**Hand-over after the customer visit: compact robot vacuum**

The customer sells small appliances to people in flats with hard floors and thin rugs. They want a compact, suction-only robot vacuum: a battery floor cleaner that drives itself, has no roller brush, and needs no phone and no set-up. We are a small-appliance moulder and assembler. Volume is 60,000 a year.

What it must do:
- Pass under furniture: no more than 90 mm high. The body may be up to 280 mm across in any direction, soft parts that give way not counted.
- Weigh no more than 1.5 kg with its battery, since it is carried from room to room.
- Give 1,200 Pa of suction and run for 1.4 hours on a charge.
- Travel at 0.15 m/s or more, and cross 5 mm carpet strips forwards and backwards.
- Fetch dirt from along the skirting, touch furniture gently, and stop at stairs.
- Hold at least 0.2 litre of dirt in a container that is emptied without tools. Hair and fine dust are the usual load.
- Start and stop from a single control.

Handling: people pick it up by the front edge and set it down hard. Allow for five times its weight on landing.

Charging: the customer already stocks a 12 V, 1 A wall adapter with a 5.5 x 2.1 mm barrel plug. We must use it and charge in under four hours.

Cost: 35 euros at the factory door, packed. That is tight for a machine with this many functions, so anything that can be shared or left out should be.

Our own limits: the toolroom can take on only a couple of moulds with side movements. The line assembles by hand with screwdrivers, and nobody there will adjust, shim or match parts.

# The design

Positions are from the centre of the round body, nose toward -y, heights from the floor.

**What the floor and the owner ask**

1. **Weight.** I allow 1.3 kg plus 0.1 kg of dirt: 1.4 x 9.81 = 13.7 N. A hard landing is five times that, 69 N, or 34 N per wheel.
2. **The 5 mm strip.** A 65 mm wheel meets it at acos(27.5/32.5) = 32.2 degrees. With all the weight on two wheels, each needs 13.7 x sin 32 x 32.5 / 2 = 0.12 N m and a grip of tan 32.2 = 0.63. A 45 mm wheel would need a grip of 0.81, so it loses.
3. **Energy.** The fan takes 9.5 W, the rest about 4 W: 13.5 W x 1.4 h = 18.9 Wh. Two 2.6 Ah cells hold 19.2 Wh and would last 1.42 h, which is too close. A 3.0 Ah cell of the same size holds 11.1 Wh, so two give 22.2 Wh at 7.4 V.

**Packing it under 90 mm**

4. **Bin over the inlet.** Dirt rises straight through a short chimney. A bin in the tail would need a dirt duct past the wheel drives and the fan.
5. **Axle behind the bin, at y 33.8.** An axle through the centre would let it turn within its own circle, but the wheel motors reach in to 43 mm from the middle, inside the bin's 66 mm radius. The price is a nose that swings wide in turns.
6. **Cells one above the other in the tail.** Side by side they need 41 mm with their walls. Between the fan's hood and the skin there are 37 mm at the pack's corners.
7. **Three points of support.** Two wheels and a caster stand on any floor without suspension, which saves two swing arms and their springs.

**Air**

8. **A 58 mm impeller at 15,000 rpm.** Its tips run at 45.6 m/s. Density times speed squared is 2,490 Pa, and about half should appear as suction. A 56 mm impeller would give about 1,160 Pa, 40 short, and a 40 mm one about 600 Pa. The price over 56 mm is power: 8 x (58/56)^5 = 9.5 W instead of 8 W. The fan sits after the filter, so clean air cools its motor. A shroud welded to the nine blades closes the passages.
9. **A mouth that floats.** A fixed mouth must stay more than 5 mm up to pass the strip. Mine hangs on two pins and drops 8 degrees, so its TPE lip runs about 1 mm over the floor behind and 3.4 mm in front. Sloping sides lift it over strips from either direction.
10. **Bin in clear PC.** The chimney ends under a silicone flap, which shuts when the fan stops. Above lie a mesh and a pleated filter. Bin, tray and cover lift out together on a wire bail.

**Driving and sweeping**

11. **Wheel drive, 111 to 1.** Three stages of 40/12 and one of 36/12 turn 7,000 rpm into 63 rpm, or 0.21 m/s. The motor's 2 mN m becomes 0.22 N m before losses; I rate it at 0.1 and allow 0.2 at peak. Without the last stage the peak falls to 0.2/3 = 0.07 N m, too little for the strip.
12. **Coarser last stage.** At 0.2 N m the teeth carry 0.2/0.0108 = 18.5 N. With module 0.6, 3.8 mm of face and a form factor near 0.3, that is 27 MPa. Nylon gears run against acetal ones.
13. **Axle.** 34 N acting 9.75 mm outside the start of the 4.2 mm hexagon gives 43 MPa at its corners, which is low for steel. It turns in two sintered bushes.
14. **Two side brushes.** Their bristles reach 63 mm from axes 139 mm apart, so they never meet, and they pass the body's side by 10 mm. The drive uses the same pinion and first two gears: 37 to 1, about 160 rpm, 0.02 N m.
15. **Caster.** With the centre of mass 30 mm ahead of the axle it carries 13.7 x 30/107 = 3.8 N, so its 21 mm roller needs 3.8 x tan 58.4 = 6.2 N of push at the strip. At peak torque the wheels give 2 x 0.2/0.0325 = 12.3 N.

**Furniture, stairs and hands**

16. **Bumper with 3 mm of travel.** At 0.21 m/s that lasts 14 ms, too short to stop the wheels, so every bump ends on the posts behind. I estimate up to 60 N on one post; its stop plate thickens from 1.4 to 2.6 mm at the web. Optical gates on the main board sense the arms, so no wire moves.
17. **Lifting by the bumper.** A tab near each end slides between chassis and top shell. Held level by its front edge, the robot levers on the arms' posts and puts 13.7 x 97/38 = 35 N on the two tabs. Half of that, 7.4 mm from the root of a 2.6 x 5 mm section, gives 12 MPa.
18. **Three infrared cliff sensors.** The front one is 35 mm ahead of the trailing roller, the side ones 49 mm ahead of the axle.

**Electrics**

19. **Boards and leads.** The main board lies over the caster with the start switch under the key. It reads the own voltage of each wheel and brush motor to find a stall, which saves encoders. Leads that pass the bin run in combs round its well. Plugs are keyed, and none fits a neighbour's socket except among the three cliff sensors. The jack's board charges at 1 A.

**Making 60,000 a year**

- Shells, bumper, gear cases, wheel hubs, fan housing: ABS, injection moulded. Bin and key: PC, moulded. Chassis and top shell part at height 39 and draw straight; the shell walls are 2.2 mm.
- Gears, bumper arms, brush hubs, impeller, roller: acetal or PA6, moulded. Tyres and lip: TPE, moulded.
- Only the wheel carrier and the bin cover need side cores. Other undercuts are formed through windows or strip from the steel.
- Axle and caster stem: cold-headed steel. Bail and bumper springs: stainless wire, bent and coiled.
- Seals, flap, mesh, felt: die-cut sheet.
- Bumper pad and strips: pressed EPDM.
- Bought: five motors with one diameter and screw pattern, pack, filter, bushes, pins, magnets, bristles, connectors, screws.

**Assembly and service**

1. Wheel drives, brush motors in their gear cases, brushes, fan, bin, caster, inlet and boards come as finished units. The chassis comes with the brush drives' bushes and pins pressed in, the top shell with key, bezel and magnets, the lid with its magnets, the bumper with pad and strips, the battery cover with its foam pad.
2. Fit caster, inlet, cliff sensors, charger, brush gears and brush motors to the chassis.
3. Slide in the wheel drives from the sides, then put fan, bumper arms and main board in from above; plug in the leads.
4. Set in the grille, lower the top shell, and drive six screws from below.
5. Slide on the bumper; fit battery, bin, lid and brushes.

The owner lifts the magnetic lid and the bin by hand. One screw frees a brush, two the battery cover.

**Check against the brief**

- Size: met as drawn, 250 x 244 x 81 mm without bristles. The widest direction is the diagonal from a foot behind one wheel to the bumper, 267 mm against 280; to be checked again with the larger bin.
- Mass: 1.3 kg estimated; to be weighed.
- Suction: not shown. Half of 2,490 Pa is 1,245 Pa, but that is only 45 over, the half is an estimate, and the motor must hold 15,000 rpm at about 9.5 W; to be tested before release. If it falls short, the impeller must grow or turn faster, and the run time be worked out again.
- Run time: met on paper, 22.2/13.5 = 1.6 h with new cells; to be timed with the fan motor.
- Charging: met on paper, 3.0 h at 1 A plus the taper, about 3.5 h.
- Speed: met on paper, 0.21 m/s at the rated 7.4 V and about 0.17 at 6 V, with the pack nearly empty.
- Strips: peak torque suffices and the lowest part that does not float, the caster fork, clears 7.3 mm; grip and the floating mouth to be tested both ways.
- Dirt: missed. There is about 0.23 litre of room under the tray, but only half of it lies below the chimney's mouth. That is 0.12 litre, too little: the bin must grow and its chimney rise until 0.2 litre lies below the mouth. The brief leaves 9 mm of height and, on the diagonal, 13 mm across; the size and the added mass are to be worked out. Whether it holds 0.2 litre in use is to be tested.
- Skirting: the bristles reach 10 mm past the side; pick-up to be tested.
- Gentle touch, stairs: to be tested. No sensor looks backward, so it may reverse only over floor it has just crossed.
- Lifting and landing: tabs and axle hold on paper, even if one side takes all the load: 24 MPa in a tab against about 40 for ABS, 86 MPa in an axle against a yield of about 200 for its steel. The bumper arms and the rest to be tested.
- Single control, emptying without tools: met. Side movements: met, two moulds. Nothing is adjusted or shimmed, but the pressed, welded, glued and soldered joints need presses, an ultrasonic welder, glue and soldering irons besides the screwdrivers. So suppliers deliver drives, brushes, fan, bin, caster, inlet and boards as finished units. What is pressed or glued into our other mouldings, such as chassis and top shell, goes in at the moulding shop, which needs a press and gluing fixtures for it; all of this counts toward the 35 euros. The line is left with screws, plugs and snaps.
- Cost: not costed; parts, moulds, labour and packing must be priced against the 35 euros before release. Shared gears and motor size, no encoders, no suspension and few side cores serve it.
- Balance: the battery sits behind the axle. I estimate the centre of mass 20 to 30 mm ahead of it; to be checked with the bin empty.

The model that follows still has the small bin, which holds up its release. The work given to suppliers and the moulding shop must be agreed with them before production starts.

design.py (build123d, millimetres) builds the pieces and their assembly, and ends with product, the parts list, where each made piece names the folder of its shop programs. Its other words: bodies: what moves as one, the first standing still; joins: how the copies of a body hold; joints: a tree, each at 0 in the pose drawn; stops: copies that meet at the end of a range; couples: gears, screws, belts and cables; rolls: how it runs on the floor; springs: their two ends; cables: drawn only; order: each copy with the way it comes from, and how far; show: about six seconds of the product at work; along: threaded on before the wire is fixed; bends: pressed aside as the other moves; limbs: a latch, tab or flap that bends as part of its piece; yearly: how many are made in a year; spec: the ratings, loads, sizes and flows of such a product; drives: what moves each axis. Part 1 of 3:

FILE: design.py
"""Compact suction-only robot vacuum. It stands on its wheels, the origin under the centre of the round body, the nose toward -y; +x is its left."""

import functools
import math

from build123d import *


# ---- body
WALL = 2.2
DRAFT, LEAST_DRAFT = 0.7, 0.55
RIB = 1.4
FLOOR = 17  # underside of the chassis over the ground
SEAM = 39  # chassis meets top shell
HEIGHT = 81
BODY_R = 122.5
FRONT_R = 111.5  # the wall behind the bumper
FRONT_FOOT_R = 104
FRONT_LEAN = 7
FRONT_SLOTS, FRONT_SLOT_TOP = [((-61, -91.5), 1.6, 5), ((69.5, -87.2), 5.5, 4.4), ((15.5, -109), 2.4, 4.6)], 27  # middle, width, length
TONGUE_HALF, TONGUE_Y = 14, -117
CROWN = (100, 75.3)  # radius and height of the crease round the dome
SHOULDER_SLOPE, SHOULDER_R = 12, 10
FLANK = [(116.8, -25), (119.2, -7)]
CASE_SCREWS = [(50, -81.5), (89.5, -5), (60, 72.5)]
TOWER_D, TOWER_TOP = 8, 50
HORSESHOE_Y, HORSESHOE_R, HORSESHOE_Z, HORSESHOE_BLEND = 53.5, 36.5, 13, 3
RAMP = [(89, HORSESHOE_Z), (BODY_R, 21)]
LABEL = (50.5, 34, 50.8)  # width, length, centre
GRILLE_HALF, GRILLE_Z, GRILLE_FACE = 61, (23.4, 44), BODY_R - 0.2
GRILLE_COLUMNS, GRILLE_ROWS = 10, 3
GRILLE_LIP, GRILLE_LIP_ARC = 2, 50  # height and angle of the lips behind its long edges

# ---- thread-forming screws: thread, pilot hole, clearance hole, boss
BIG, BIG_PILOT, BIG_CLEAR, BIG_BOSS = 2.9, 2.3, 3.4, 5.8
SMALL, SMALL_PILOT, SMALL_CLEAR, SMALL_BOSS = 2.2, 1.7, 2.6, 4.4

# ---- wheels; their drives are drawn with z outward from the motor's face, x along the robot and y up from the axle
AXLE_Y, WHEEL_R = 33.8, 32.5
WELL_X, WELL_R = 99, 34.5
ARCH_X, FENDER_END = 121, 77.5
DRIVE_X = 74
PANEL_X, PANEL_HALF, PANEL_GAP = 47.3, 21.7, 0.3
PANEL_SCREW_X, PANEL_SCREW_SPAN, EAR_D, EAR_T = 89.5, 24.5, 8, 3.6
TYRE_Z, HUB_D, TREAD_RIBS, SPOKES = (26.5, 46), 53, 40, 6
HUB_FACE, HUB_SEAT, CAP_D, CAP_STEM = 45, 37.5, 13, 7
CASE_HALF, CASE_LOW, CASE_HIGH, CASE_DEEP = 20.3, -13.1, 27.3, 20
CARRIER_T, CARRIER_TAB = 2.5, (12, 2.6)
WHEEL_PIN, WHEEL_PIN_ANGLE, WHEEL_PIN_Z = (-6.5, 12.9), 5, 1.3  # the first pin, and the way to the second
TYRE_STRETCH = 0.7  # on the radius
WHEEL_MOTOR_ANGLE = 36
WHEEL_CASE_SCREWS = [(-15.5, -8.2), (15.5, -8.2), (-15.6, 22.6)]
AXLE_D, AXLE_Z, AXLE_HEX, AXLE_COLLAR, COLLAR_LONG = 4.96, (-2.7, 26.5), 4.2, 6.2, 3
WHEEL_BUSH = (5, 9, 5)

# ---- spur gears, which run in grease
MODULE, PINION_TEETH, GEAR_TEETH = 0.5, 12, 40
FINAL_MODULE, FINAL_TEETH = 0.6, 36
SHIFT, BACKLASH = 0.3, 0.04
CENTRES = MODULE * (PINION_TEETH + GEAR_TEETH) / 2 + 0.05
GEAR_FACE, GEAR_LONG, FINAL_FACE = 3, 7.8, 3.8
PINION_END, NOSE_D = 7, 4.2  # a plain nose keeps a pinion's teeth 1 from the next gear's plane
STAGE_Z = [4, 8, 12, 16]
GEAR_WALL, END_PLAY = 2, 0.2
PIN_D, PIN_LONG = 2, 20
MOTOR_D, MOTOR_SCREW, MOTOR_SHAFT, MOTOR_BOSS = 24.4, 8.5, 2, 6
MOTOR_TERMINAL, MOTOR_TAB = 8, 2.5
LONG_CAN, SHORT_CAN, PINION_SHAFT, FAN_SHAFT = 30.8, 12.3, 7, 13

# ---- side brushes; their drives are drawn with z down from the motor's face and x away from the robot's centre
BRUSH_AT, BRUSH_POSE = (69.5, -65.5), (16.3, 8.5)
POCKET_R, POCKET_MOUTH, POCKET_TOP, BULGE_R = 16, 18.5, 24, 20.5
BRUSH_HUB_D, BRUSH_HUB_Z = 25.6, (14.5, 22.8)
TUFTS, TUFT_D, TUFT_ROOT, TUFT_REACH, TUFT_DROP, TUFT_STRAIGHT = 4, 2.2, (3.3, 21), 63, 27, 19
FELT_D, FELT_T = 13.4, 1
BRUSH_MOTOR_Z, BRUSH_CASE_Z, BRUSH_CASE_R = 46.3, 31, 12.8
BRUSH_PIN_ANGLES = (154, 266)  # from the spindle to the second gear, and on to the first
BRUSH_MOTOR_ANGLE, BRUSH_SCREW_ANGLE = 55, 100
BRUSH_EARS = [(4.5, 15.7), (4.5, -15.7)]
BRUSH_BUSH, BRUSH_BUSH_Z, BRUSH_SQUARE, BRUSH_PIN_Z = (6, 10, 6), POCKET_TOP + 1, 4.2, 1
BRUSH_POST_Z = [BRUSH_MOTOR_Z - stage - GEAR_LONG - END_PLAY for stage in STAGE_Z[:2]]

# ---- caster
CASTER_Y, CASTER_WELL_R, CASTER_WELL_TOP = -81.5, 20.5, 30
TRAIL, ROLLER_R, ROLLER_W, ROLLER_PIN = 8.5, 10.5, 18, (3, 24)
ROLLER_NIP = 0.15  # the gap between the fork's lips is this much under the pin
FORK_ROWS = [(7.3, 13.6, -4.6, 17.5), (12, 14.9, -9.4, 17.7), (17, 16.4, -13.8, 17.9), (23, 17.7, -17.2, 18.1), (28.8, 18.3, -18.3, 18.3)]  # height, half width, front, rear
STEM_D, STEM_BORE, STEM_Z, STEM_COLLAR = 3.96, 4.12, (23.6, 41.5), (7, 28.8, 29.95)

# ---- floating inlet
INLET_Y, INLET_OVAL = -16, (118, 30, 12)  # length, width, end radius
INLET_PLATE = [(34, -72.5), (46, -27)]
INLET_Z, INLET_T, INLET_GAP = 12, 2, 1
INLET_SLOPE, INLET_BORE, LIP_BORE, LIP_Z = 40, 5, 6.8, 9.6  # the rim's lean from the upright; the bores' insets from the oval; the lip's edge
INLET_DROP, SLEEVE_TOP = 8, 26.5
INLET_ROOF = FLOOR + INLET_T + 0.4
WEDGE_FLANK, WEDGE = 48, [(-42, FLOOR), (-38, 14.6), (-27, INLET_Z + 0.3)]
HOOK_X, HOOK_Y = 28.5, -48.6
HINGE_Y, HINGE_Z, HINGE_PIN = -70, INLET_ROOF + WALL + 1.1, 10
NOZZLE_Z, NOZZLE_TIP, NOZZLE = 10, (55, 13, 4.8), (76, 13.6, 5)

# ---- cliff sensors
CLIFFS = [((0, -107.8), 0), ((105.8, -14.8), -29), ((-105.8, -14.8), 29)]
CLIFF_POCKET, CLIFF_LED = (19, 7.5), 6.3
CLIFF_TOP = CASTER_WELL_TOP + WALL
SENSOR_BOARD, SENSOR_T, SENSOR_Z = [(8.3, -3.3), (8.3, 5), (5, 8.3)], 1.2, CLIFF_TOP + 3.2
LAMP_Z, LAMP_TILT = 27.5, 12  # emitter and receiver look at one spot of the floor

# ---- bumper
BUMPER_R, BUMPER_TOP, BUMPER_END, BUMPER_LIP_R = 126.3, 73, -35, 111.3
BUMPER_WALL, BUMPER_TRAVEL, BEAD_X = 2.4, 3, 122
RIM_SLOPE = [(115, 18.5), (125.9, 24.5)]  # its underside
RIM_SCREWS = [(40.5, -113), (109.5, -51)]
GUIDE_R, GUIDE_WEB, GUIDE_Z, GUIDE_T = 107, 114.4, 33.7, 2.6  # the tabs that carry the bumper's ends
GUIDE_SLOT = (-58.5, -40.5)  # in the chassis
PAD_HALF, PAD_Z, PAD_T, PAD_DOTS = 23.5, (46, 61.5), 1.5, (13, 3)
STRIP_ANGLE, STRIP_HALF, STRIP_Z, STRIP_T = 46.5, 21.7, (49, 61), 1
ARM_X, ARM_T, ARM_HALF, ARM_SCREW_Y, ARM_END = 32, 2.5, 7, -116.5, -72.9
ARM_PLAY = 0.8  # each side, in the top shell's notch: room for the bumper to skew under a blow at one side
POST, POST_SCREW_Y = (7, -89.5, -80.5), -83.4  # width, front, rear
POST_STOP = 2.6  # the thickness of the post's stop plate where it meets its web
SPRING_D, SPRING_WIRE, SPRING_FITTED, SPRING_FREE = 5, 0.4, 13, 16
GATE_Y = -72

# ---- lid, key, bin, fan, battery: on top or inside
LID_R, LID_T, LID_TAB, LID_HEM = 69, 2, [(48, 45), (56, 125)], 48
LID_RIBS = [(72.5, 78.5), (82, 88), (91.5, 97.5)]
MAGNETS, MAGNET, MAGNET_GAP, MAGNET_SUNK = [(21, -61.3), (38, 48)], (6, 2), 0.3, 4
KEY_Y, KEY_D, BEZEL_D, BEZEL_TUBE, KEY_TOP = -76, 19.6, 35, 23.6, 78.4
KEY_SEAT, BEZEL_LOW, KEY_TRAVEL, KEY_PLAY = 76, 73.2, 0.25, 0.5
KEY_LOW, KEY_LEDGE = BEZEL_LOW - KEY_PLAY - 1.3, 70.7
BIN_R, BIN_Y, BIN_T, BIN_GAP = 66, (-55, 8.5), 1.6, 0.4
BIN_Z = (INLET_ROOF + WALL, 65.5)
CHIMNEY_Z, FLAP_SCREW = 44, (22, -3)
LATCH_ANGLE, LATCH_HALF, LATCH_Z, CATCH_HALF, CATCH_Z = 8, 6.6, 56, 3, 60.5
BAIL_D, BAIL_HALF, BAIL_Y, BAIL_STUB, BAIL_BEND = 1.6, 30, (-20, -44), 7, 2.5
TRAY_HALF, TRAY_END, TRAY_TOP, COVER_T = 27, 33, 73, 1.5
FOAM_T, RING_W, RING_GAP = 3, 2.4, 1.7  # the foam rings of tray and cover, free and squeezed
FILTER, FILTER_Y, FILTER_Z = (76, 34, 7), -24, 61.4
OUTLET = (-19.5, 19.5, 17.6, 27.8)
FAN_Y, IMPELLER_R, EYE_R, BLADES = 52, 29, 17.5, 9
FAN_PLATE_Z, FAN_PLATE_T, FAN_MOUNT_T = 29, 2, 1
FAN_SCREWS = [(30.5, 22), (27, 76)]
HOOD_HALF, HOOD_FRONT, HOOD_STEP, HOOD_Z = 25, 12.2, 36.3, (62.6, 70.5)
BATTERY_Y, BATTERY, BATTERY_Z = 97, (68.4, 18.8, 37.4), 28.2
BATTERY_COVER_Z, BATTERY_COVER_T, BATTERY_SCREW = 67, 1.6, (41, 97)
BATTERY_COVER = [(48, 58.5), (48, 96.5), (36.5, 109), (-36.5, 109), (-45.5, 99), (-45.5, 84), (29, 84), (29, 58.5)]
BAY, BAY_Z = (30.5, 46.5, 60, 91), 54.6  # finger room round the plug of the pack
INLINE, INLINE_AT, INLINE_Z, INLINE_FLANGE = (5.8, 10, 12), (38.5, 74), 46.5, (4, 5.5)  # the socket for that plug
COMB_ANGLES, COMB_REAR, COMB_FREE = (-25, 0), 40, (-50, 58.5)  # combs that hold the leads round the bin's well
COMB_SLOTS, COMB_Z = (1.5, 4.2), (47, 55)

# ---- boards
BOARD_Z, BOARD_T = 54, 1.6
MAIN_BOARD = [(43, -59), (43, -92), (34, -100)]
BOARD_SCREWS = [(14, -94.5), (38, -63)]
# JST series: pitch, length beyond the outer pins, front and back from the row, height, height with the plug, hole in the board
SERIES = {"ZH": (1.5, 1.5, -2.2, 1.3, 4.5, 5.6, 0.75), "PH": (2, 1.95, -2.8, 1.7, 6, 8, 0.75), "XH": (2.5, 2.45, -3.4, 2.35, 7, 9.8, 1)}
# keyed sockets of the main board: middle, direction of the row, series and poles; no plug fits a neighbour's socket, except among the three cliff sensors
SOCKETS = {"battery": ((27, -63.4), 0, "XH3"), "fan": ((16.6, -63.4), 0, "XH2"), "charger": ((-27, -62.8), 0, "PH4"),
           "left wheel": ((39.2, -79.5), 90, "PH2"), "right wheel": ((-39.2, -79.5), 270, "PH2"), "left brush": ((39.2, -87), 90, "ZH2"), "right brush": ((-39.2, -87), 270, "ZH2"),
           "front cliff": ((0, -95.6), 0, "PH3"), "left cliff": ((26, -96.3), 180, "PH3"), "right cliff": ((-26, -96.3), 180, "PH3")}
CHARGE_SOCKET, SENSOR_SOCKET = ((-4.6, -15), 0, "PH4"), ((0, 5.6), 0, "PH3")
JACK_ANGLE, JACK_FACE = 44.5, 121.3  # from the tail, toward -x
JACK_FRONT, JACK_AXIS, JACK_SLEEVE, JACK_SIDE = 13.7, 6.5, 6, (4.7, 3)
JACK_PIN = JACK_FACE - JACK_FRONT
CHARGE_BOARD = [(15, -7.4), (15, 10.8), (-17, 10.8), (-17, -12), (-9, -20), (1.5, -20), (1.5, -10), (4, -7.4)]  # about the jack's rear pin, y outward
CHARGE_BOARD_Z, CHARGE_SCREW, CHARGE_PROP = 26.4, (11.3, 7.3), (-4.6, -18.2)


def polar(r, angle, about=(0, 0)):
    return about[0] + r * math.cos(math.radians(angle)), about[1] + r * math.sin(math.radians(angle))


def tan(angle):
    return math.tan(math.radians(angle))


def both(*points):
    """Points on the left side, each followed by its mirror image."""
    return [(side * x, y) for x, y in points for side in (1, -1)]


def whole(half):
    """A symmetric outline from the corners of its left half."""
    return [*half, *[(-x, y) for x, y in reversed(half)]]


def placed(frame, *points):
    return [tuple((frame * Pos(*point)).position)[:2] for point in points]


def socket_pins(socket):
    at, way, kind = socket
    pitch, poles = SERIES[kind[:2]][0], int(kind[2:])
    return [polar((k - (poles - 1) / 2) * pitch, way, at) for k in range(poles)]


WHEEL_FRAMES = [Plane((side * DRIVE_X, AXLE_Y, WHEEL_R), (0, side, 0), (side, 0, 0)).location for side in (1, -1)]
BRUSH_FRAMES = [Plane((x, y, BRUSH_MOTOR_Z), (x, y, 0), (0, 0, -1)).location for x, y in both(BRUSH_AT)]
CLIFF_FRAMES = [Location(at, turn) for at, turn in CLIFFS]
JACK_FRAME = Rot(Z=JACK_ANGLE) * Pos(0, JACK_PIN)
LATCH_FRAMES = [Rot(Z=-LATCH_ANGLE), Rot(Z=180 + LATCH_ANGLE)]
WELL_WALL = BIN_GAP + 1.7  # the outside of the bin's well, from the bin
COMBS = [*[Rot(Z=way) * Pos(BIN_R + WELL_WALL, 0) for angle in COMB_ANGLES for way in (angle, 180 - angle)], *[Location(at, 90) for at in (*both((COMB_REAR, BIN_Y[1] + WELL_WALL)), COMB_FREE)]]
WHEEL_PINS = [WHEEL_PIN, polar(CENTRES, WHEEL_PIN_ANGLE, WHEEL_PIN)]
WHEEL_MOTOR = polar(CENTRES, WHEEL_MOTOR_ANGLE, WHEEL_PINS[0])
BRUSH_PINS = [polar(CENTRES, BRUSH_PIN_ANGLES[1], polar(CENTRES, BRUSH_PIN_ANGLES[0])), polar(CENTRES, BRUSH_PIN_ANGLES[0])]
BRUSH_MOTOR = polar(CENTRES, BRUSH_MOTOR_ANGLE, BRUSH_PINS[0])
WHEEL_MOTOR_SCREWS = [polar(MOTOR_SCREW, turn, WHEEL_MOTOR) for turn in (0, 180)]
BRUSH_MOTOR_SCREWS = [polar(MOTOR_SCREW, BRUSH_SCREW_ANGLE + turn, BRUSH_MOTOR) for turn in (0, 180)]
PANEL_SCREWS = both(*[(PANEL_SCREW_X, AXLE_Y + side * PANEL_SCREW_SPAN) for side in (1, -1)])
CHARGE_SCREWS = placed(JACK_FRAME, *both(CHARGE_SCREW))
ORIGIN = [(0, 0)]
CUT = Mode.SUBTRACT


# ================================================================ sketches


def rectangle(x0, x1, y0, y1, r=0.0, places=ORIGIN):
    with BuildSketch() as shape:
        with Locations(*places), Locations(((x0 + x1) / 2, (y0 + y1) / 2)):
            RectangleRounded(x1 - x0, y1 - y0, r) if r > 0 else Rectangle(x1 - x0, y1 - y0)
    return shape.sketch


def centred(width, length, r=0.0, places=ORIGIN):
    return rectangle(-width / 2, width / 2, -length / 2, length / 2, r, places)


def disc(d, places=ORIGIN, bore=0.0):
    with BuildSketch() as shape:
        with Locations(*places):
            Circle(d / 2)
            if bore:
                Circle(bore / 2, mode=CUT)
    return shape.sketch


def polygon(points, r=0.0, grow=0.0):
    turning = sum(a[0] * b[1] - a[1] * b[0] for a, b in zip(points, [*points[1:], points[0]]))
    with BuildSketch() as shape:
        Polygon(*(points if turning > 0 else points[::-1]), align=None)
        if grow:
            offset(amount=grow, kind=Kind.INTERSECTION)
        if r > 0:
            fillet(shape.vertices(), r)
    return shape.sketch


def hexagon(across_flats):
    with BuildSketch() as shape:
        RegularPolygon(across_flats / 2, 6, major_radius=False)
    return shape.sketch


def oval(size, grow=0.0, y=INLET_Y):
    """Four tangent arcs: long, bowed sides and round ends."""
    length, width, r = size[0] + 2 * grow, size[1] + 2 * grow, size[2] + grow
    a = length / 2 - r
    bow = (a * a + width * width / 4 - r * r) / (width - 2 * r)
    tx, ty = polar(r, math.degrees(math.atan2(bow - width / 2, a)), (a, 0))
    with BuildSketch() as shape:
        with BuildLine():
            for s in (1, -1):
                ThreePointArc((s * tx, y - s * ty), (s * length / 2, y), (s * tx, y + s * ty))
                ThreePointArc((s * tx, y + s * ty), (0, y + s * width / 2), (-s * tx, y + s * ty))
        make_face()
    return shape.sketch


def horseshoe(inset):
    """The fan's volute, which flares toward the exhaust."""
    r, flare, waist, leave = HORSESHOE_R - inset, 58 + inset, 79, 52
    a = polar(r, waist - 90, (0, HORSESHOE_Y))
    centre = polar(flare, waist - 90, a)
    b, c = polar(flare, 90 + (waist + leave) / 2, centre), polar(flare, 90 + leave, centre)
    d = polar(70, leave, c)
    other = lambda p: (-p[0], p[1])
    with BuildSketch() as shape:
        with BuildLine():
            ThreePointArc(other(a), (0, HORSESHOE_Y - r), a)
            ThreePointArc(a, b, c)
            Polyline(c, d, other(d), other(c))
            ThreePointArc(other(c), other(b), other(a))
        make_face()
    return shape.sketch


def inlet_outline(grow=0.0):
    with BuildSketch() as shape:
        add(polygon(whole(INLET_PLATE), 1.5 + grow, grow))
        add(disc(2 * (CASTER_WELL_R + 2.4 - grow), [(0, CASTER_Y)]), mode=CUT)
        add(oval(INLET_OVAL, grow))
    return shape.sketch


def bin_outline(grow=0.0, tray=False):
    with BuildSketch() as shape:
        Circle(BIN_R + grow)
        add(rectangle(-90, 90, BIN_Y[0] - grow, BIN_Y[1] + grow), mode=Mode.INTERSECT)
        fillet(shape.vertices(), 6 + grow)
        if tray:
            add(rectangle(-TRAY_HALF - grow, TRAY_HALF + grow, -10, TRAY_END + grow, 5 + grow))
            fillet([shape.vertices().sort_by_distance(at)[0] for at in both((TRAY_HALF + grow, BIN_Y[1] + grow))], 4 - grow)
    return shape.sketch


def latch_room(grow=0.0):
    return disc(2 * (BIN_R + 3.1 + grow)) & rectangle(BIN_R - 3, BIN_R + 9, -LATCH_HALF - 0.6 - grow, LATCH_HALF + 0.6 + grow)


def lid_outline(grow=0.0):
    with BuildSketch() as shape:
        Circle(LID_R + grow)
        add(polygon(whole(LID_TAB), grow=grow))
    return shape.sketch


def brush_case_outline(grow=0.0, places=ORIGIN):
    with BuildSketch() as hull:
        add(polygon([(0, 0), *BRUSH_PINS]))
        offset(amount=BRUSH_CASE_R + grow)
    with BuildSketch() as shape:
        with Locations(*places):
            add(hull.sketch)
    return shape.sketch


@functools.cache
def gear_outline(teeth, module, shift):
    """Involute teeth of 20 degrees, the first on +x; an arc through three of its points forms each flank."""
    pitch, pressure = module * teeth / 2, math.radians(20)
    base, root, tip = pitch * math.cos(pressure), pitch + module * (shift - 1.25), pitch + module * (shift + 1 - 0.1 * (shift > 0))
    involute = lambda angle: math.tan(angle) - angle
    thick = module * (math.pi / 2 + 2 * shift * math.tan(pressure)) - BACKLASH
    half = lambda r: math.degrees(thick / (2 * pitch) + involute(pressure) - involute(math.acos(min(base / r, 1))))
    radii = [max(base, root), (max(base, root) + tip) / 2, tip]
    with BuildLine() as tooth:
        for side in (-1, 1):
            ThreePointArc(*[polar(r, side * half(r)) for r in radii])
            if base > root:
                Line(polar(root, side * half(root)), polar(base, side * half(base)))
        Line(polar(tip, -half(tip)), polar(tip, half(tip)))
        Line(polar(root, half(root)), polar(root, 360 / teeth - half(root)))
    return Face(Wire([Rot(Z=360 * k / teeth) * edge for k in range(teeth) for edge in tooth.edges()]))


# ================================================================ features


def prism(sketch, z0, z1, draft=0.0, at=None):
    """The sketch drawn from z0 to z1, narrowing that way by the draft; it has its own size at height `at`, or at z0."""
    solids = [Solid.extrude(Pos(Z=z0) * face, (0, 0, z1 - z0)) for face in sketch.faces()]
    if draft:
        neutral = Plane((0, 0, z0 if at is None else at), z_dir=(0, 0, z1 - z0))
        solids = [s.draft([f for f in s.faces() if f.bounding_box().size.Z > 0.01], neutral, draft) for s in solids]
    return solids


def pad(sketch, z0, z1, draft=0.0, at=None, mode=Mode.ADD, frames=(Location(),)):
    add([frame * solid for solid in prism(sketch, z0, z1, draft, at) for frame in frames], mode=mode)


def pocket(sketch, z0, z1, draft=0.0, at=None, frames=(Location(),)):
    pad(sketch, z0, z1, draft, at, CUT, frames)


def boss(places, d, z0, z1, draft=DRAFT):
    """Round posts that rise from z0 and are d across at their ends, z1."""
    pad(disc(d, places), z0, z1, draft, at=z1)


def hole(places, d, z0, z1, draft=0.0):
    """Holes that are d across at their mouths, z0."""
    pocket(disc(d, places), z0, z1, draft)


def lead_in(places, d, z0, z1):
    """A chamfer from the mouth z0 of holes d across, down to z1."""
    pocket(disc(d, places), z0, z1, 30, at=z1)


def pilot(places, d, z0, z1):
    """Cored holes for thread-forming screws."""
    hole(places, d, z0, z1, LEAST_DRAFT)


def seat(places, d, z0, z1, tight=0.09):
    """Holes for pressed bushes and shafts d across: a chamfer at the mouth z0, a taper, and a straight grip that ends at z1."""
    way, bore = math.copysign(1, z1 - z0), d - tight
    grip = z1 - way * min(2.9, abs(z1 - z0) - 0.4)
    hole(places, bore, grip, z1)
    pocket(disc(bore, places), z0, grip, 1, at=grip)
    lead_in(places, bore, z0, z0 + way * 0.4)


def pin_seat(places, z0, z1):
    """Blind holes for gear pins, which are shut in at both ends; the light press only holds them during assembly."""
    hole(places, PIN_D - 0.02, z0, z1)
    lead_in(places, PIN_D - 0.02, z0, z0 + math.copysign(0.3, z1 - z0))


def turn(profile, places=ORIGIN, mode=Mode.ADD, arc=360, toward=0):
    """Revolves (radius, height) corners or a sketch about upright axes; a part of a turn lies evenly about the direction `toward`."""
    face = (polygon(profile) if isinstance(profile, list) else profile).face()
    solid = Rot(Z=toward - arc / 2) * Solid.revolve(Plane.XZ * face, arc, Axis.Z)
    add([Pos(*place) * solid for place in places], mode=mode)


def sideways(sketch, x0, x1, draft=0.0, mode=Mode.ADD, mirrored=False):
    """Draws a sketch in (y, z) along x."""
    solids = [Plane.YZ * solid for solid in prism(sketch, x0, x1, draft)]
    add(solids + [solid.mirror(Plane.YZ) for solid in solids if mirrored], mode=mode)


# ================================================================ chassis


def plan_of_rear(inset):
    with BuildSketch() as shape:
        add(polygon(whole([*FLANK, (FLANK[1][0], 130)]), grow=-inset))
        fillet(shape.vertices().group_by(Axis.Y)[0], 3.5 - inset)
    return shape.sketch


def plan_of_fenders(inset):
    """The feet behind the wheels."""
    foot = [(80, AXLE_Y), (ARCH_X - 1, AXLE_Y), (ARCH_X - 1, FENDER_END - 4), (ARCH_X - 4.5, FENDER_END), (80, FENDER_END)]
    return polygon(foot, grow=-inset) + polygon([(-x, y) for x, y in foot], grow=-inset)


def plan_of_front_feet():
    foot = [(FLANK[1][0] - 1.5, -8), (ARCH_X, -5), (ARCH_X, 3), (FLANK[1][0] - 1.5, 3)]
    return polygon(foot) + polygon([(-x, y) for x, y in foot])


def plan_of_bulges(inset):
    """The front wall swells round the brushes and the front cliff sensor."""
    (width, length), (x, y) = CLIFF_POCKET, CLIFFS[0][0]
    return disc(2 * (BULGE_R - inset), both(BRUSH_AT)), rectangle(-width / 2 - WALL + inset, width / 2 + WALL - inset, y - length / 2 - WALL - 0.3 + inset, y + length, 2.6 - inset)


def ramp_profile(start, end, inset):
    """All that lies under a slope which rises from the horseshoe's flat."""
    slope = (end[1] - start[1]) / (end[0] - start[0])
    line = [(r, start[1] + inset + slope * (r - start[0])) for r in (80, 130)]
    return [*line, (130, 5), (80, 5)]


@functools.cache
def chassis_body(inset):
    """The chassis as one solid, moved in from its skin by inset."""
    w, floor, top = inset, FLOOR + inset, 70 if inset else SEAM
    edge = lambda r, z: r - w + (z - SEAM) * tan(1)
    with BuildPart() as belly:
        pad(horseshoe(0.58 * w), HORSESHOE_Z + w, floor + 1, -30)
        fillet(belly.edges().group_by(Axis.Z)[0], HORSESHOE_BLEND - w)
        turn([(0, 0), (116 - w, 0), (116 - w, 30), (0, 30)], mode=Mode.INTERSECT)
        turn(ramp_profile((RAMP[0][0] + 1, HORSESHOE_Z), (115, FLOOR + 0.1), w), mode=CUT)
    with BuildPart() as ramp:
        turn(ramp_profile(*RAMP, w))
        pad(polygon(whole([(30, 60), (85, 130)]), grow=w), 5, 30, 5, at=FLOOR, mode=Mode.INTERSECT)
    with BuildPart() as fenders:
        pad(plan_of_fenders(w), top, floor, 1, at=SEAM)
        fenders_chamfer = polygon([(111 - 0.4 * w, floor), (130, floor + 19 + 0.4 * w), (130, 0), (111 - 0.4 * w, 0)])
        pocket(fenders_chamfer, -100, 100, frames=[Plane.XZ.location, Rot(Z=180) * Plane.XZ.location])
    with BuildPart() as body:
        turn([(0, floor), (BODY_R - 3.5 - 0.4 * w, floor), (edge(BODY_R, 20), 20 + 0.4 * w), (edge(BODY_R, top), top), (0, top)])
        pad(plan_of_rear(w), top + 1, FLOOR - 1, 1, at=SEAM, mode=Mode.INTERSECT)
        turn([(0, floor), (FRONT_FOOT_R - 0.3 * w, floor), (108.5 - 0.7 * w, 20 + 0.7 * w), (FRONT_R - 0.3 - w, 28 + 0.2 * w), (edge(FRONT_R, top), top), (0, top)])
        brushes, sensor = plan_of_bulges(w)
        pad(brushes, top, 21 + w, 1, at=SEAM)
        pad(sensor, top, floor, DRAFT, at=SEAM)
        add(fenders.part)
        if not inset:
            pad(plan_of_front_feet(), SEAM, FLOOR, 1)
        add(belly.part)
        add(ramp.part, mode=CUT)
        # wheel wells, caster well, brush pockets
        pocket(rectangle(-20, 20, -WELL_R - w, WELL_R + w, places=both((WELL_X - w + 20, AXLE_Y))), 5, top + 1, DRAFT, at=SEAM)
        hole([(0, CASTER_Y)], 2 * (CASTER_WELL_R + w), FLOOR - 0.5, CASTER_WELL_TOP + w, 2)
        turn([(0, 10), (POCKET_MOUTH + 0.4 * w + FLOOR - 10, 10), (POCKET_R + w, FLOOR + POCKET_MOUTH - POCKET_R + 0.4 * w), (POCKET_R + w - 0.2, POCKET_TOP + w), (0, POCKET_TOP + w)], both(BRUSH_AT), CUT)
        # seats of the inlet, the cliff sensors and the wheel panels' ears
        pocket(inlet_outline(INLET_GAP + w), FLOOR - 0.5, INLET_ROOF + w, 0)
        pocket(centred(CLIFF_POCKET[0] + 2 * w, CLIFF_POCKET[1] + 2 * w, 1 + w), FLOOR - 0.5, CASTER_WELL_TOP + w, DRAFT, frames=CLIFF_FRAMES)
        hole(PANEL_SCREWS, EAR_D + 2 * (PANEL_GAP + w), FLOOR - 0.5, FLOOR + EAR_T + w, 1)
    return body.part


def front_slots():
    return [solid for at, width, length in FRONT_SLOTS for solid in prism(centred(width, length, places=[at]), FLOOR - 1, FRONT_SLOT_TOP, 3, at=FRONT_SLOT_TOP)]


def grille_lip(edge, way):
    """Stands in a shell's notch at the height `edge` and backs that long edge of the grille; its chamfer leads the grille in."""
    r = GRILLE_FACE - 2.2
    profile = [(r - RIB - 0.1, -1.7), (r + 0.9, -1.7), (r + 0.9, 0), (r, 0), (r - 0.03, GRILLE_LIP - 0.6), (r - 0.4, GRILLE_LIP), (r - RIB, GRILLE_LIP)]
    turn([(x, edge + way * z) for x, z in profile], arc=GRILLE_LIP_ARC, toward=90)


def comb_slot(x):
    """Takes five wires, one over another; two nibs keep them in."""
    low, high = COMB_Z
    return polygon([(x + dx, z) for dx, z in whole([(0.63, low), (0.7, high - 1.5), (0.5, high - 0.9), (0.85, high + 0.1)])])


def chassis_fittings():
    """Posts, ribs and walls inside the chassis."""
    root = FLOOR + WALL / 2 - 0.1
    in_brush = lambda *points: [p for frame in BRUSH_FRAMES for p in placed(frame, *points)]
    with BuildPart() as volute:
        pad(horseshoe(-1), FAN_PLATE_Z, HORSESHOE_Z + 0.5, -DRAFT)
        pocket(horseshoe(0.6), FAN_PLATE_Z, HORSESHOE_Z, DRAFT)
        pad(disc(2 * (BODY_R - 5.5)), 40, 10, -DRAFT, mode=Mode.INTERSECT)
    with BuildPart() as fittings:
        # bin well, with the combs for the leads, notches for the bin's latches, and the ribs that the bin stands on
        pad(rectangle(-1, COMB_SLOTS[-1] + 2.2, -0.6, 0.6), root, COMB_Z[1], LEAST_DRAFT, at=COMB_Z[1], frames=COMBS)
        for x in COMB_SLOTS:
            pocket(comb_slot(x), -1, 1, frames=[comb * Plane.XZ.location for comb in COMBS])
        pad(bin_outline(WELL_WALL - 0.1), 62, root, -LEAST_DRAFT)
        pocket(bin_outline(BIN_GAP), BIN_Z[1], root - 1, LEAST_DRAFT)
        pocket(latch_room(), LATCH_Z - 0.6, BIN_Z[1], -1, frames=LATCH_FRAMES)
        pad(centred(RIB, 9.5, places=[(x, 4.5) for x in (-40, 0, 40)]), root, BIN_Z[0])
        add(volute.part)
        # grease walls of the brush drives, on which their gear cases stand
        pad(brush_case_outline(), BRUSH_MOTOR_Z - root, BRUSH_CASE_DEEP, DRAFT, at=BRUSH_CASE_DEEP, frames=BRUSH_FRAMES)
        pocket(brush_case_outline(-RIB), BRUSH_CASE_DEEP, BRUSH_MOTOR_Z - root + 1, DRAFT, frames=BRUSH_FRAMES)
        boss(both(BRUSH_AT), BRUSH_BUSH[1] + 3.6, POCKET_TOP, BRUSH_BUSH_Z + BRUSH_BUSH[2])
        for pin, top in zip(BRUSH_PINS, BRUSH_POST_Z):
            boss(in_brush(pin), SMALL_BOSS, POCKET_TOP, top)
        boss(in_brush(*BRUSH_EARS), SMALL_BOSS + 0.4, root, BRUSH_CASE_Z)
        # screw towers and bosses
        boss(both(*CASE_SCREWS), TOWER_D + 2.2, root, TOWER_TOP + 1.5, 1)
        boss(both(*FAN_SCREWS), BIG_BOSS, HORSESHOE_Z, FAN_PLATE_Z)
        boss(PANEL_SCREWS, SMALL_BOSS + 0.4, FLOOR + EAR_T, FLOOR + EAR_T + 7)
        boss(both(*BOARD_SCREWS), SMALL_BOSS, root, BOARD_Z, LEAST_DRAFT)
        boss(CHARGE_SCREWS, SMALL_BOSS, root, CHARGE_BOARD_Z)
        boss(placed(JACK_FRAME, CHARGE_PROP), 2.2, root, CHARGE_BOARD_Z)
        boss([at for at, _ in CLIFFS], 5.4, CLIFF_TOP - 0.5, SENSOR_Z)
        boss([(0, CASTER_Y)], 8, CASTER_WELL_TOP, SEAM)
        # posts of the bumper arms, with a tapered stop plate, shoulders, and a cradle for the spring that ties the post to the front wall
        arms = both((ARM_X, 0))
        stop = polygon(whole([(POST[0] / 2, POST[1]), (POST[0] / 2, POST[1] + RIB), (WALL / 2, POST[1] + POST_STOP), (WALL / 2, POST_SCREW_Y)]))
        for part in disc(BIG_BOSS, [(0, POST_SCREW_Y)]), stop:
            pad(part, root, SEAM + ARM_T + 0.3, LEAST_DRAFT, at=SEAM, frames=[Pos(*at) for at in arms])
        pad(rectangle(-ARM_HALF + 0.5, ARM_HALF - 0.5, POST_SCREW_Y - RIB / 2, POST_SCREW_Y + RIB / 2, places=arms), root, SEAM, LEAST_DRAFT, at=SEAM)
        pad(rectangle(-RIB / 2, RIB / 2, -FRONT_R, POST[1] + 1, places=arms), root, SEAM + (ARM_T - SPRING_D) / 2 - 0.05, LEAST_DRAFT, at=SEAM)
        # cradles of the inlet's hinge pins
        pad(centred(HINGE_PIN + 2.8, PIN_D + 3, places=both((HOOK_X, HINGE_Y))), INLET_ROOF + 1, HINGE_Z + 1.6)
        pocket(centred(HINGE_PIN + 0.4, PIN_D + 0.2, places=both((HOOK_X, HINGE_Y))), INLET_ROOF + 1, HINGE_Z + 1.6)
        # ribs behind the grille
        pad(centred(RIB, 5), root, 34, DRAFT, at=34, frames=[Rot(Z=side * 31.2) * Pos(0, BODY_R - 7.2) for side in (1, -1)])
        add(chassis_body(WALL / 2), mode=Mode.INTERSECT)
    return fittings.part


def make_chassis():
    in_brush = lambda *points: [p for frame in BRUSH_FRAMES for p in placed(frame, *points)]
    in_cliff = lambda *points: [p for frame in CLIFF_FRAMES for p in placed(frame, *points)]
    with BuildPart() as chassis:
        add(chassis_body(0))
        add(chassis_body(WALL), mode=CUT)
        add(chassis_fittings())
        # deep wells of the case screws, each with a socket for the top shell's boss
        hole(both(*CASE_SCREWS), TOWER_D, FLOOR, TOWER_TOP - WALL, 1.2)
        pocket(disc(TOWER_D + 1.2, both(*CASE_SCREWS)), FLOOR, FLOOR + 1, 40)
        hole(both(*CASE_SCREWS), BIG_CLEAR, FLOOR, TOWER_TOP)
        pocket(disc(BIG_BOSS + 0.4, both(*CASE_SCREWS)), TOWER_TOP + 1.5, TOWER_TOP, 15, at=TOWER_TOP)
        pocket(centred(*LABEL[:2], 1, [(0, LABEL[2])]), HORSESHOE_Z, HORSESHOE_Z + 0.3)
        # openings for the wheel drives, and the inlet's sleeve, hooks and lugs
        pocket(rectangle(-30, 30, -PANEL_HALF - PANEL_GAP, PANEL_HALF + PANEL_GAP, 3, both((PANEL_X - PANEL_GAP + 30, AXLE_Y))), SEAM + 1, FLOOR - 1, DRAFT, at=FLOOR)
        pocket(oval(NOZZLE, 3.2), FLOOR, BIN_Z[0] + 1)
        pocket(rectangle(-5, 5, -2.6, 0.2, places=both((HOOK_X, HOOK_Y))), FLOOR, BIN_Z[0] + 1)
        pocket(centred(4.6, 7.6, places=both((HOOK_X, HINGE_Y))), INLET_ROOF, HINGE_Z + 2, -DRAFT)
        # notches for the bumper's tabs, the grille and the charge jack
        pocket(rectangle(-9, 9, *GUIDE_SLOT, places=both((GUIDE_R - 7, 0))), GUIDE_Z - 0.4, SEAM + 1, -1)
        pocket(rectangle(-GRILLE_HALF - 0.2, GRILLE_HALF + 0.2, 100, 130) - disc(2 * (BODY_R - 4)), SEAM + 1, GRILLE_Z[0], DRAFT, at=GRILLE_Z[0])
        grille_lip(GRILLE_Z[0], 1)
        pocket(rectangle(-5.5, 5.5, JACK_FACE - JACK_PIN, 20), FLOOR, SEAM + 1, LEAST_DRAFT, at=SEAM, frames=[JACK_FRAME])
        pocket(rectangle(-4.7, 4.7, 9, 20), SEAM + 1, CHARGE_BOARD_Z + BOARD_T - 0.1, DRAFT, at=CHARGE_BOARD_Z + BOARD_T, frames=[JACK_FRAME])
        add(front_slots(), mode=CUT)
        # cliff sensors
        hole(in_cliff(*both((CLIFF_LED - 0.3, 0))), 4.7, CLIFF_TOP + 0.1, CASTER_WELL_TOP - 0.1)
        hole(in_cliff((0, 0)), SMALL_CLEAR + 0.1, SENSOR_Z, CASTER_WELL_TOP - 0.1, DRAFT)
        # bores of the caster's stem, the brush bushes and the gear pins
        pocket(disc(STEM_BORE, [(0, CASTER_Y)]), CASTER_WELL_TOP, SEAM, LEAST_DRAFT, at=SEAM)
        lead_in([(0, CASTER_Y)], STEM_BORE, CASTER_WELL_TOP, CASTER_WELL_TOP + 0.6)
        seat(both(BRUSH_AT), BRUSH_BUSH[1], BRUSH_BUSH_Z + BRUSH_BUSH[2], BRUSH_BUSH_Z)
        hole(both(BRUSH_AT), BRUSH_BUSH[0] + 1, POCKET_TOP, BRUSH_BUSH_Z)
        for pin, top in zip(BRUSH_PINS, BRUSH_POST_Z):
            pin_seat(in_brush(pin), top, BRUSH_MOTOR_Z - BRUSH_PIN_Z - PIN_LONG - 0.2)
        # rings round the felt washers; they also stop a brush that is pushed up
        pad(disc(FELT_D + 3.4, both(BRUSH_AT), FELT_D + 0.6), POCKET_TOP + 0.5, BRUSH_HUB_Z[1] + 0.4)
        # pilot holes
        pilot(both(FAN_SCREWS[0]), BIG_PILOT, FAN_PLATE_Z, FLOOR + WALL)
        pilot(both(FAN_SCREWS[1]), BIG_PILOT, FAN_PLATE_Z, HORSESHOE_Z + WALL)
        pilot(both((ARM_X, POST_SCREW_Y)), BIG_PILOT, SEAM + ARM_T + 0.3, FLOOR + WALL + 1.5)
        pilot(both(*BOARD_SCREWS), SMALL_PILOT, BOARD_Z, BOARD_Z - 9)
        pilot(CHARGE_SCREWS, SMALL_PILOT, CHARGE_BOARD_Z, FLOOR + WALL)
        pilot(PANEL_SCREWS, SMALL_PILOT, FLOOR + EAR_T, FLOOR + EAR_T + 8)
        pilot(in_brush(*BRUSH_EARS), SMALL_PILOT, BRUSH_CASE_Z, POCKET_TOP + 1.4)
    return chassis.part


# ================================================================ top shell, lid and key


def dome_z(r):
    """Height of the top at radius r, inside the crease."""
    ball = (CROWN[0] ** 2 + (HEIGHT - CROWN[1]) ** 2) / (2 * (HEIGHT - CROWN[1]))
    return HEIGHT - ball + math.sqrt(ball * ball - r * r)


@functools.cache
def dome(inset):
    """The round body over the seam, moved in by inset."""
    low = SEAM - inset
    wall = lambda z: BODY_R - inset - (z - SEAM) * tan(1)
    corner_z = CROWN[1] - inset - (wall(70) - CROWN[0]) * tan(SHOULDER_SLOPE)
    with BuildSketch() as profile:
        with BuildLine():
            ThreePointArc(*[(r, dome_z(r) - inset) for r in (0, CROWN[0] / 2, CROWN[0])])
            Polyline((CROWN[0], CROWN[1] - inset), (wall(corner_z), corner_z), (wall(low), low), (0, low), (0, HEIGHT - inset))
        make_face()
        fillet(profile.vertices().sort_by_distance((wall(corner_z), corner_z))[0], SHOULDER_R - inset)
    with BuildPart() as body:
        turn(profile.sketch, toward=90)
    return body.part


def arch_profile(r, low):
    with BuildSketch() as shape:
        with Locations((AXLE_Y, WHEEL_R)):
            Circle(r)
        add(rectangle(-50, 150, low, 100), mode=Mode.INTERSECT)
    return shape.sketch


def wheel_walls():
    """Three walls round each wheel, from the seam up to the dome."""
    around = lambda grow: rectangle(-20 - grow, 20 + grow, -WELL_R - grow, WELL_R + grow, places=both((WELL_X + 20, AXLE_Y)))
    with BuildPart() as walls:
        pad(around(1.3), SEAM, HEIGHT, -LEAST_DRAFT)
        pocket(around(0), SEAM, HEIGHT, LEAST_DRAFT)
    return walls.part


def wheel_arches():
    with BuildPart() as arches:
        sideways(arch_profile(WELL_R, SEAM - 5), WELL_X - 1, 130, mirrored=True)
        pocket(centred(2 * WELL_X, 200), SEAM - 6, HEIGHT, -LEAST_DRAFT, at=SEAM)
    return arches.part


def battery_well(grow):
    with BuildPart() as well:
        pad(centred(BATTERY[0] + 0.6 + 2 * grow, BATTERY[1] + 0.4 + 2 * grow, places=[(0, BATTERY_Y)]), BATTERY_Z - grow, HEIGHT, -DRAFT, at=BATTERY_Z + 6)
        fillet(well.edges().filter_by(Axis.X).group_by(Axis.Z)[0], 8.5 + grow)
        pad(rectangle(BAY[0] - grow, BAY[1] + grow, BAY[2] - grow, BAY[3] + grow, 1 + grow), BAY_Z - grow, HEIGHT, -DRAFT, at=BAY_Z)
    return well.part


@functools.cache
def top_body(inset):
    """The top shell as one solid, moved in from its skin by inset."""
    w, low = inset, SEAM - inset
    with BuildPart() as plan:
        pad(disc(2 * (FRONT_R - w)), low - 1, HEIGHT + 1, FRONT_LEAN, at=SEAM)
        pad(plan_of_rear(w), low - 1, HEIGHT + 1, 1, at=SEAM)
    with BuildPart() as lid_seat:
        pad(lid_outline(0.3 + w), HEIGHT + 1, LID_HEM - 0.6 - w, DRAFT, at=LID_HEM)
        add(dome(LID_T + 0.1 + w), mode=CUT)
    with BuildPart() as fenders:
        sideways(arch_profile(WELL_R + WALL - 1.1 * w, low), 85, ARCH_X + 1, mirrored=True)
        pad(centred(2 * (ARCH_X - w), 200), low - 1, HEIGHT, DRAFT, at=SEAM, mode=Mode.INTERSECT)
    with BuildPart() as feet:
        pad(plan_of_fenders(w), low, 55, 1, at=SEAM)
        sideways(polygon([(FENDER_END + 1, 44 - w), (FENDER_END - 20, 52 - w), (0, 52 - w), (0, 60), (FENDER_END + 1, 60)]), -130, 130, mode=CUT)
    with BuildPart() as body:
        add(dome(w))
        add(plan.part, mode=Mode.INTERSECT)
        add(fenders.part)
        add(feet.part)
        add(lid_seat.part, mode=CUT)
        pocket(polygon(BATTERY_COVER, 2.3, 0.4 + w), HEIGHT, BATTERY_COVER_Z - w, 1, at=BATTERY_COVER_Z)
        add(battery_well(w), mode=CUT)
    return body.part


MAGNET_PLACES = [(at, dome_z(math.hypot(*at)) - MAGNET_SUNK) for at in both(*MAGNETS)]  # each with the height of the lid magnet's face


def make_top_shell():
    with BuildPart() as trim:
        turn([(LID_R + 1.4, dome_z(LID_R) - 0.8), (LID_R + 1.9, dome_z(LID_R + 2) + 0.5), (77.4, dome_z(77.4) + 0.5), (78.4, dome_z(78.4) - 0.8)])
        pocket(polygon(whole(LID_TAB), grow=1.3), 70, HEIGHT)
    with BuildPart() as brims:
        pad(plan_of_bulges(0)[0] + rectangle(-TONGUE_HALF, TONGUE_HALF, TONGUE_Y, -100, 2.6), SEAM, SEAM + WALL)
        hole(ORIGIN, 2 * (FRONT_R - WALL / 2 - 0.3), SEAM, SEAM + WALL)
    with BuildPart() as fittings:
        boss(both(*CASE_SCREWS), BIG_BOSS, HEIGHT, TOWER_TOP, LEAST_DRAFT)
        boss(both(BATTERY_SCREW), SMALL_BOSS + 0.4, BATTERY_COVER_Z, BATTERY_COVER_Z - 7)
        boss([(0, KEY_Y)], BEZEL_D + 3, HEIGHT, KEY_SEAT - WALL)
        boss([(0, KEY_Y)], BEZEL_TUBE + 3, HEIGHT, KEY_LEDGE - 1.4)
        for at, z in MAGNET_PLACES:
            boss([at], MAGNET[0] + 5.4, HEIGHT, z - MAGNET_GAP - MAGNET[1] - 1.2)
        fin = DRIVE_X + CASE_DEEP - 0.4
        pad(centred(9, RIB, places=both((fin - 4.5, AXLE_Y))), WHEEL_R + CASE_HIGH + 0.4, HEIGHT, -LEAST_DRAFT)
        pad(bin_outline(BIN_GAP + 1.9, tray=True), 66.5, HEIGHT, -DRAFT)
        pad(latch_room(1.8), 66.5, HEIGHT, -DRAFT, frames=LATCH_FRAMES)
        add(wheel_walls())
        add(top_body(WALL / 2), mode=Mode.INTERSECT)
    with BuildPart() as battery_box:
        add(battery_well(WALL))
        add(battery_well(0), mode=CUT)
        pocket(centred(100, 300), SEAM, HEIGHT)
    with BuildPart() as shell:
        add(top_body(0))
        pad(plan_of_front_feet(), SEAM, 45, 1)
        add(top_body(WALL), mode=CUT)
        add(trim.part)
        add(brims.part)
        add(battery_box.part)
        add(fittings.part)
        add(wheel_arches(), mode=CUT)
        # the crease's groove, which runs out toward the tail
        turn([(CROWN[0] - 0.8, CROWN[1] + 0.4), (CROWN[0], CROWN[1] - 0.6), (CROWN[0] + 0.9, CROWN[1] + 0.2)], mode=CUT, arc=275, toward=-90)
        # bin opening, key seat with a ledge against overload, seats of the magnets
        pocket(bin_outline(BIN_GAP + 0.1, tray=True), 66, HEIGHT + 1, -DRAFT)
        pocket(latch_room(), 66, HEIGHT + 1, -DRAFT, frames=LATCH_FRAMES)
        hole([(0, KEY_Y)], BEZEL_D + 0.8, HEIGHT, KEY_SEAT)
        pocket(disc(BEZEL_TUBE + 0.2, [(0, KEY_Y)]), KEY_LEDGE, HEIGHT, -LEAST_DRAFT)
        hole([(0, KEY_Y)], KEY_D - 0.6, HEIGHT, KEY_LEDGE - 2)
        for at, z in MAGNET_PLACES:
            hole([at], MAGNET[0] + 3, HEIGHT, z - MAGNET_GAP)
            hole([at], MAGNET[0] + 0.15, HEIGHT, z - MAGNET_GAP - MAGNET[1])
        # the bay's floor comes down over the battery socket, which a funnel leads in, and traps its flange
        opening = centred(INLINE[0] + 0.6, INLINE[1] + 0.6, places=[INLINE_AT])
        pocket(opening, BAY_Z - WALL, BAY_Z)
        pocket(opening, BAY_Z - WALL, BAY_Z - 1, 30, at=BAY_Z - 1)
        # notches for the bumper arms and the grille
        pocket(rectangle(-ARM_HALF - ARM_PLAY, ARM_HALF + ARM_PLAY, -115, -95, places=both((ARM_X, 0))), SEAM - 1, SEAM + ARM_T + 0.3)
        pocket(rectangle(-GRILLE_HALF - 0.2, GRILLE_HALF + 0.2, 100, 130) - disc(2 * (BODY_R - 4)), SEAM - 1, GRILLE_Z[1] + 0.3, DRAFT, at=GRILLE_Z[1])
        grille_lip(GRILLE_Z[1] + 0.3, -1)
        pilot(both(*CASE_SCREWS), BIG_PILOT, TOWER_TOP, TOWER_TOP + 22)
        pilot(both(BATTERY_SCREW), SMALL_PILOT, BATTERY_COVER_Z, BATTERY_COVER_Z - 8)
    return shell.part

def make_lid():
    """Four pairs of magnets hold it with about 17 N; its inner ribs keep the bin down on the fan's seal."""
    with BuildPart() as ribs:
        for r0, r1 in LID_RIBS:
            turn([(r0, dome_z(r0) - 0.5), (r0 + 0.8, dome_z(r0 + 0.8) + 0.7), (r1 - 0.8, dome_z(r1 - 0.8) + 0.7), (r1, dome_z(r1) - 0.5)], arc=120, toward=90)
        pad(polygon(whole(LID_TAB), grow=-3), 70, HEIGHT, 3, mode=Mode.INTERSECT)
    with BuildPart() as fittings:
        for at, z in MAGNET_PLACES:
            boss([at], MAGNET[0] + 2.2, HEIGHT, z + 0.2)
        pad(centred(1.1, 12, places=both((42, -32), (18, 22))), TRAY_TOP + COVER_T + 0.1, HEIGHT, -1)
        add(dome(LID_T / 2), mode=Mode.INTERSECT)
    with BuildPart() as lid:
        pad(lid_outline(), HEIGHT + 1, LID_HEM, DRAFT, at=LID_HEM)
        add(dome(0), mode=Mode.INTERSECT)
        turn([(LID_R - 3.6, dome_z(LID_R - 3) + 0.3), (LID_R - 3, dome_z(LID_R - 3) - 0.5), (LID_R - 2.4, dome_z(LID_R - 3) + 0.3)], mode=CUT, toward=90)
        add(dome(LID_T), mode=CUT)
        hole([(0, KEY_Y)], BEZEL_D + 0.8, HEIGHT, 70)
        add(ribs.part)
        add(fittings.part)
        for at, z in MAGNET_PLACES:
            hole([at], MAGNET[0] + 0.15, z, z + MAGNET[1])
        # finger notch in the hem
        pocket(disc(32, [(0, LID_HEM - 10)]), -130, -110, frames=[Plane.XZ.location])
    return lid.part


SWITCH_TOP = BOARD_Z + BOARD_T + 5


def make_key():
    """Smoked, so that the lamp shines through. It rests on the switch, with play under the bezel for the stack of sizes, and lands on a ledge if it is trodden on."""
    r = KEY_D / 2
    with BuildPart() as key:
        turn([(0, KEY_TOP - 2.1), (r - 1.5, KEY_TOP - 2.1), (r - 1.4, KEY_LOW), (r + 1.4, KEY_LOW), (r + 1.4, BEZEL_LOW - KEY_PLAY),
              (r, BEZEL_LOW - KEY_PLAY), (r - 0.07, KEY_TOP - 0.4), (r - 0.6, KEY_TOP + 0.1), (0, KEY_TOP + 0.1)])
        pad(centred(5.4, 1.05) + centred(1.05, 5.4), SWITCH_TOP, KEY_TOP - 2, -LEAST_DRAFT)
    return key.part


def make_key_bezel():
    r = KEY_D / 2 + 0.2
    with BuildPart() as bezel:
        turn([(r + 0.06, BEZEL_LOW), (BEZEL_TUBE / 2 - 0.3, BEZEL_LOW), (BEZEL_TUBE / 2, BEZEL_LOW + 0.4), (BEZEL_TUBE / 2, KEY_SEAT), (BEZEL_D / 2, KEY_SEAT), (BEZEL_D / 2, KEY_TOP - 1.1),
              (BEZEL_D / 2 - 2.5, KEY_TOP), (r + 0.5, KEY_TOP), (r - 0.02, KEY_TOP - 0.4)])
    return bezel.part


def make_exhaust_grille():
    (low, high), face = GRILLE_Z, GRILLE_FACE
    pitch_x, pitch_z = 2 * (GRILLE_HALF - 2) / GRILLE_COLUMNS, (high - low - 2) / GRILLE_ROWS
    with BuildPart() as flanges:
        for outer, x0, x1 in ((face - 2.6, GRILLE_HALF - 1, GRILLE_HALF + 4.5), (face - 1.5, GRILLE_HALF - 2, GRILLE_HALF)):
            pad(disc(2 * outer, bore=2 * (face - 4.3)) & rectangle((x0 - x1) / 2, (x1 - x0) / 2, 90, 130, places=both(((x0 + x1) / 2, 0))), low, high)
    with BuildPart() as grille:
        turn([(face - 2, low), (face, low), (face, high), (face - 2, high)], arc=70, toward=90)
        pad(rectangle(-GRILLE_HALF, GRILLE_HALF, 90, 130), low, high, mode=Mode.INTERSECT)
        with BuildSketch() as vents:
            with Locations((0, (low + high) / 2)), GridLocations(pitch_x, pitch_z, GRILLE_COLUMNS, GRILLE_ROWS):
                RectangleRounded(pitch_x - 2.4, pitch_z - 2, 1)
        pocket(vents.sketch, -130, -95, frames=[Plane.XZ.location])
        add(flanges.part)
    return grille.part


# ================================================================ bumper


def bumper_wall(z):
    return BUMPER_R - abs(z - SEAM) * tan(DRAFT)


def bumper_sweep(profile, far_z):
    """The profile taken round the nose as far as the bumper's ends, which lean in from the seam."""
    with BuildPart() as body:
        turn(profile, arc=170, toward=-90)
        pad(rectangle(-140, 140, -140, BUMPER_END), 2 * SEAM - far_z, far_z, DRAFT, at=SEAM, mode=Mode.INTERSECT)
    return body.part


def bumper_body(inset):
    low, lip = SEAM - inset, BUMPER_LIP_R - inset
    corner = (bumper_wall(70) - inset, 70 - 0.8 * inset)
    with BuildSketch() as profile:
        add(polygon([(lip, low), (BUMPER_R + inset * tan(DRAFT) - inset, low), corner, (lip, BUMPER_TOP - 0.8 * inset)]))
        fillet(profile.vertices().sort_by_distance(corner)[0], 8 - inset)
    return bumper_sweep(profile.sketch, HEIGHT)


def rim_body(inset):
    (inner, low), (outer, knee) = RIM_SLOPE
    corner = (outer - inset, knee + 0.6 * inset)
    with BuildSketch() as profile:
        add(polygon([(inner - inset, low + 0.6 * inset), corner, (BUMPER_R - inset, SEAM + inset), (inner - inset, SEAM + inset)]))
        fillet(profile.vertices().sort_by_distance(corner)[0], 4 - inset)
    return bumper_sweep(profile.sketch, 0)


def outward(points):
    return [Rot(Z=math.degrees(math.atan2(y, x))) * Pos(math.hypot(x, y), 0) for x, y in points]


def end_walls(root):
    pad(rectangle(-6.5, 6.5, -1.8, 2, places=both((119.5, BUMPER_END))), SEAM, root, -LEAST_DRAFT)


def end_beads(far_z):
    pad(rectangle(-1.6, 1.6, -2, -0.2, places=both((BEAD_X - 1.6, BUMPER_END))), SEAM, far_z, DRAFT)


def make_bumper():
    arm_screws = both((ARM_X, ARM_SCREW_Y))
    with BuildPart() as fittings:
        for points, low in ((both(*RIM_SCREWS), SEAM), (arm_screws, SEAM + ARM_T)):
            boss(points, SMALL_BOSS, BUMPER_TOP, low, LEAST_DRAFT)
            pad(rectangle(0, 8, -0.6, 0.6), low, BUMPER_TOP, -LEAST_DRAFT, frames=outward(points))
        end_walls(BUMPER_TOP)
        add(bumper_body(WALL / 2), mode=Mode.INTERSECT)
    with BuildPart() as bumper:
        add(bumper_body(0))
        add(bumper_body(BUMPER_WALL), mode=CUT)
        add(fittings.part)
        end_beads(STRIP_Z[1] + 1)
        pilot(both(*RIM_SCREWS), SMALL_PILOT, SEAM, SEAM + 9)
        pilot(arm_screws, SMALL_PILOT, SEAM + ARM_T, SEAM + ARM_T + 12)
    return bumper.part


RIM_SEAT = SEAM - 1.8
GUIDE_FRAMES = [Rot(Z=math.degrees(math.atan2(y, x))) for x, y in both(RIM_SCREWS[1])]


def make_bumper_rim():
    """The bumper's lower half; its sloping underside rides up thresholds. A tab near each end slides between chassis and top shell, and takes the load when the robot is lifted by the bumper."""
    (inner, low), screws, top = RIM_SLOPE[0], both(*RIM_SCREWS), SEAM - 0.3
    with BuildPart() as guide:
        pad(rectangle(GUIDE_R, inner + 3, -GUIDE_T / 2, GUIDE_T / 2), top, low + 0.5, -LEAST_DRAFT)
        for profile in ([(100, GUIDE_Z), (GUIDE_WEB, GUIDE_Z), (inner - 0.4, low + 0.5), (100, low)], [(inner + 0.4, low + 0.5), (inner + 4, low + 4.5), (inner + 4, low)]):
            pocket(polygon(profile), -GUIDE_T, GUIDE_T, frames=[Plane.XZ.location])
    with BuildPart() as fittings:
        boss(screws, 7.2, low, SEAM, LEAST_DRAFT)
        pad(rectangle(0, 8, -2.8, 2.8), SEAM, low, -LEAST_DRAFT, frames=outward(screws))
        end_walls(low)
        add(rim_body(WALL / 2), mode=Mode.INTERSECT)
    with BuildPart() as rim:
        add(rim_body(0))
        add(rim_body(BUMPER_WALL), mode=CUT)
        add(fittings.part)
        add([frame * guide.part for frame in GUIDE_FRAMES])
        end_beads(RIM_SLOPE[1][1] + 3.5)
        # scallops that clear the brushes' bulges and the front cliff sensor
        hole(both(BRUSH_AT), 2 * (BULGE_R + BUMPER_TRAVEL + 0.5), SEAM, low - 1, 1)
        pocket(rectangle(-15.5, 15.5, -120.5, -100, 3.5), SEAM, low - 1, 1)
        pocket(disc(4.8, screws), low, RIM_SEAT, LEAST_DRAFT, at=RIM_SEAT)
        hole(screws, SMALL_CLEAR, low, SEAM)
    return rim.part


def face_band(z, thick):
    return [(bumper_wall(z[0]), z[0]), (bumper_wall(z[0]) + thick, z[0] + 0.4), (bumper_wall(z[1]) + thick, z[1] - 0.4), (bumper_wall(z[1]), z[1])]


def make_bumper_pad():
    (columns, rows), middle = PAD_DOTS, sum(PAD_Z) / 2
    face = bumper_wall(middle) + PAD_T
    dots = [Rot(Z=(i - (columns - 1) / 2) * 2 * (PAD_HALF - 3) / (columns - 1)) * Pos(0, -face, middle + (k - (rows - 1) / 2) * 4.4) * Rot(X=-90) for i in range(columns) for k in range(rows)]
    with BuildPart() as face_pad:
        turn(face_band(PAD_Z, PAD_T), arc=2 * PAD_HALF, toward=-90)
        pocket(disc(2.8), -0.3, 0.7, 25, at=0, frames=dots)
    return face_pad.part


def make_bumper_strip():
    with BuildPart() as strip:
        turn(face_band(STRIP_Z, STRIP_T), arc=2 * STRIP_HALF, toward=-90)
    return strip.part


BRIDGE_Y, BRIDGE_Z = (POST[1] - BUMPER_TRAVEL - 3.5, POST[1] - BUMPER_TRAVEL - 0.5), (ARM_T + SPRING_D) / 2 + 0.2
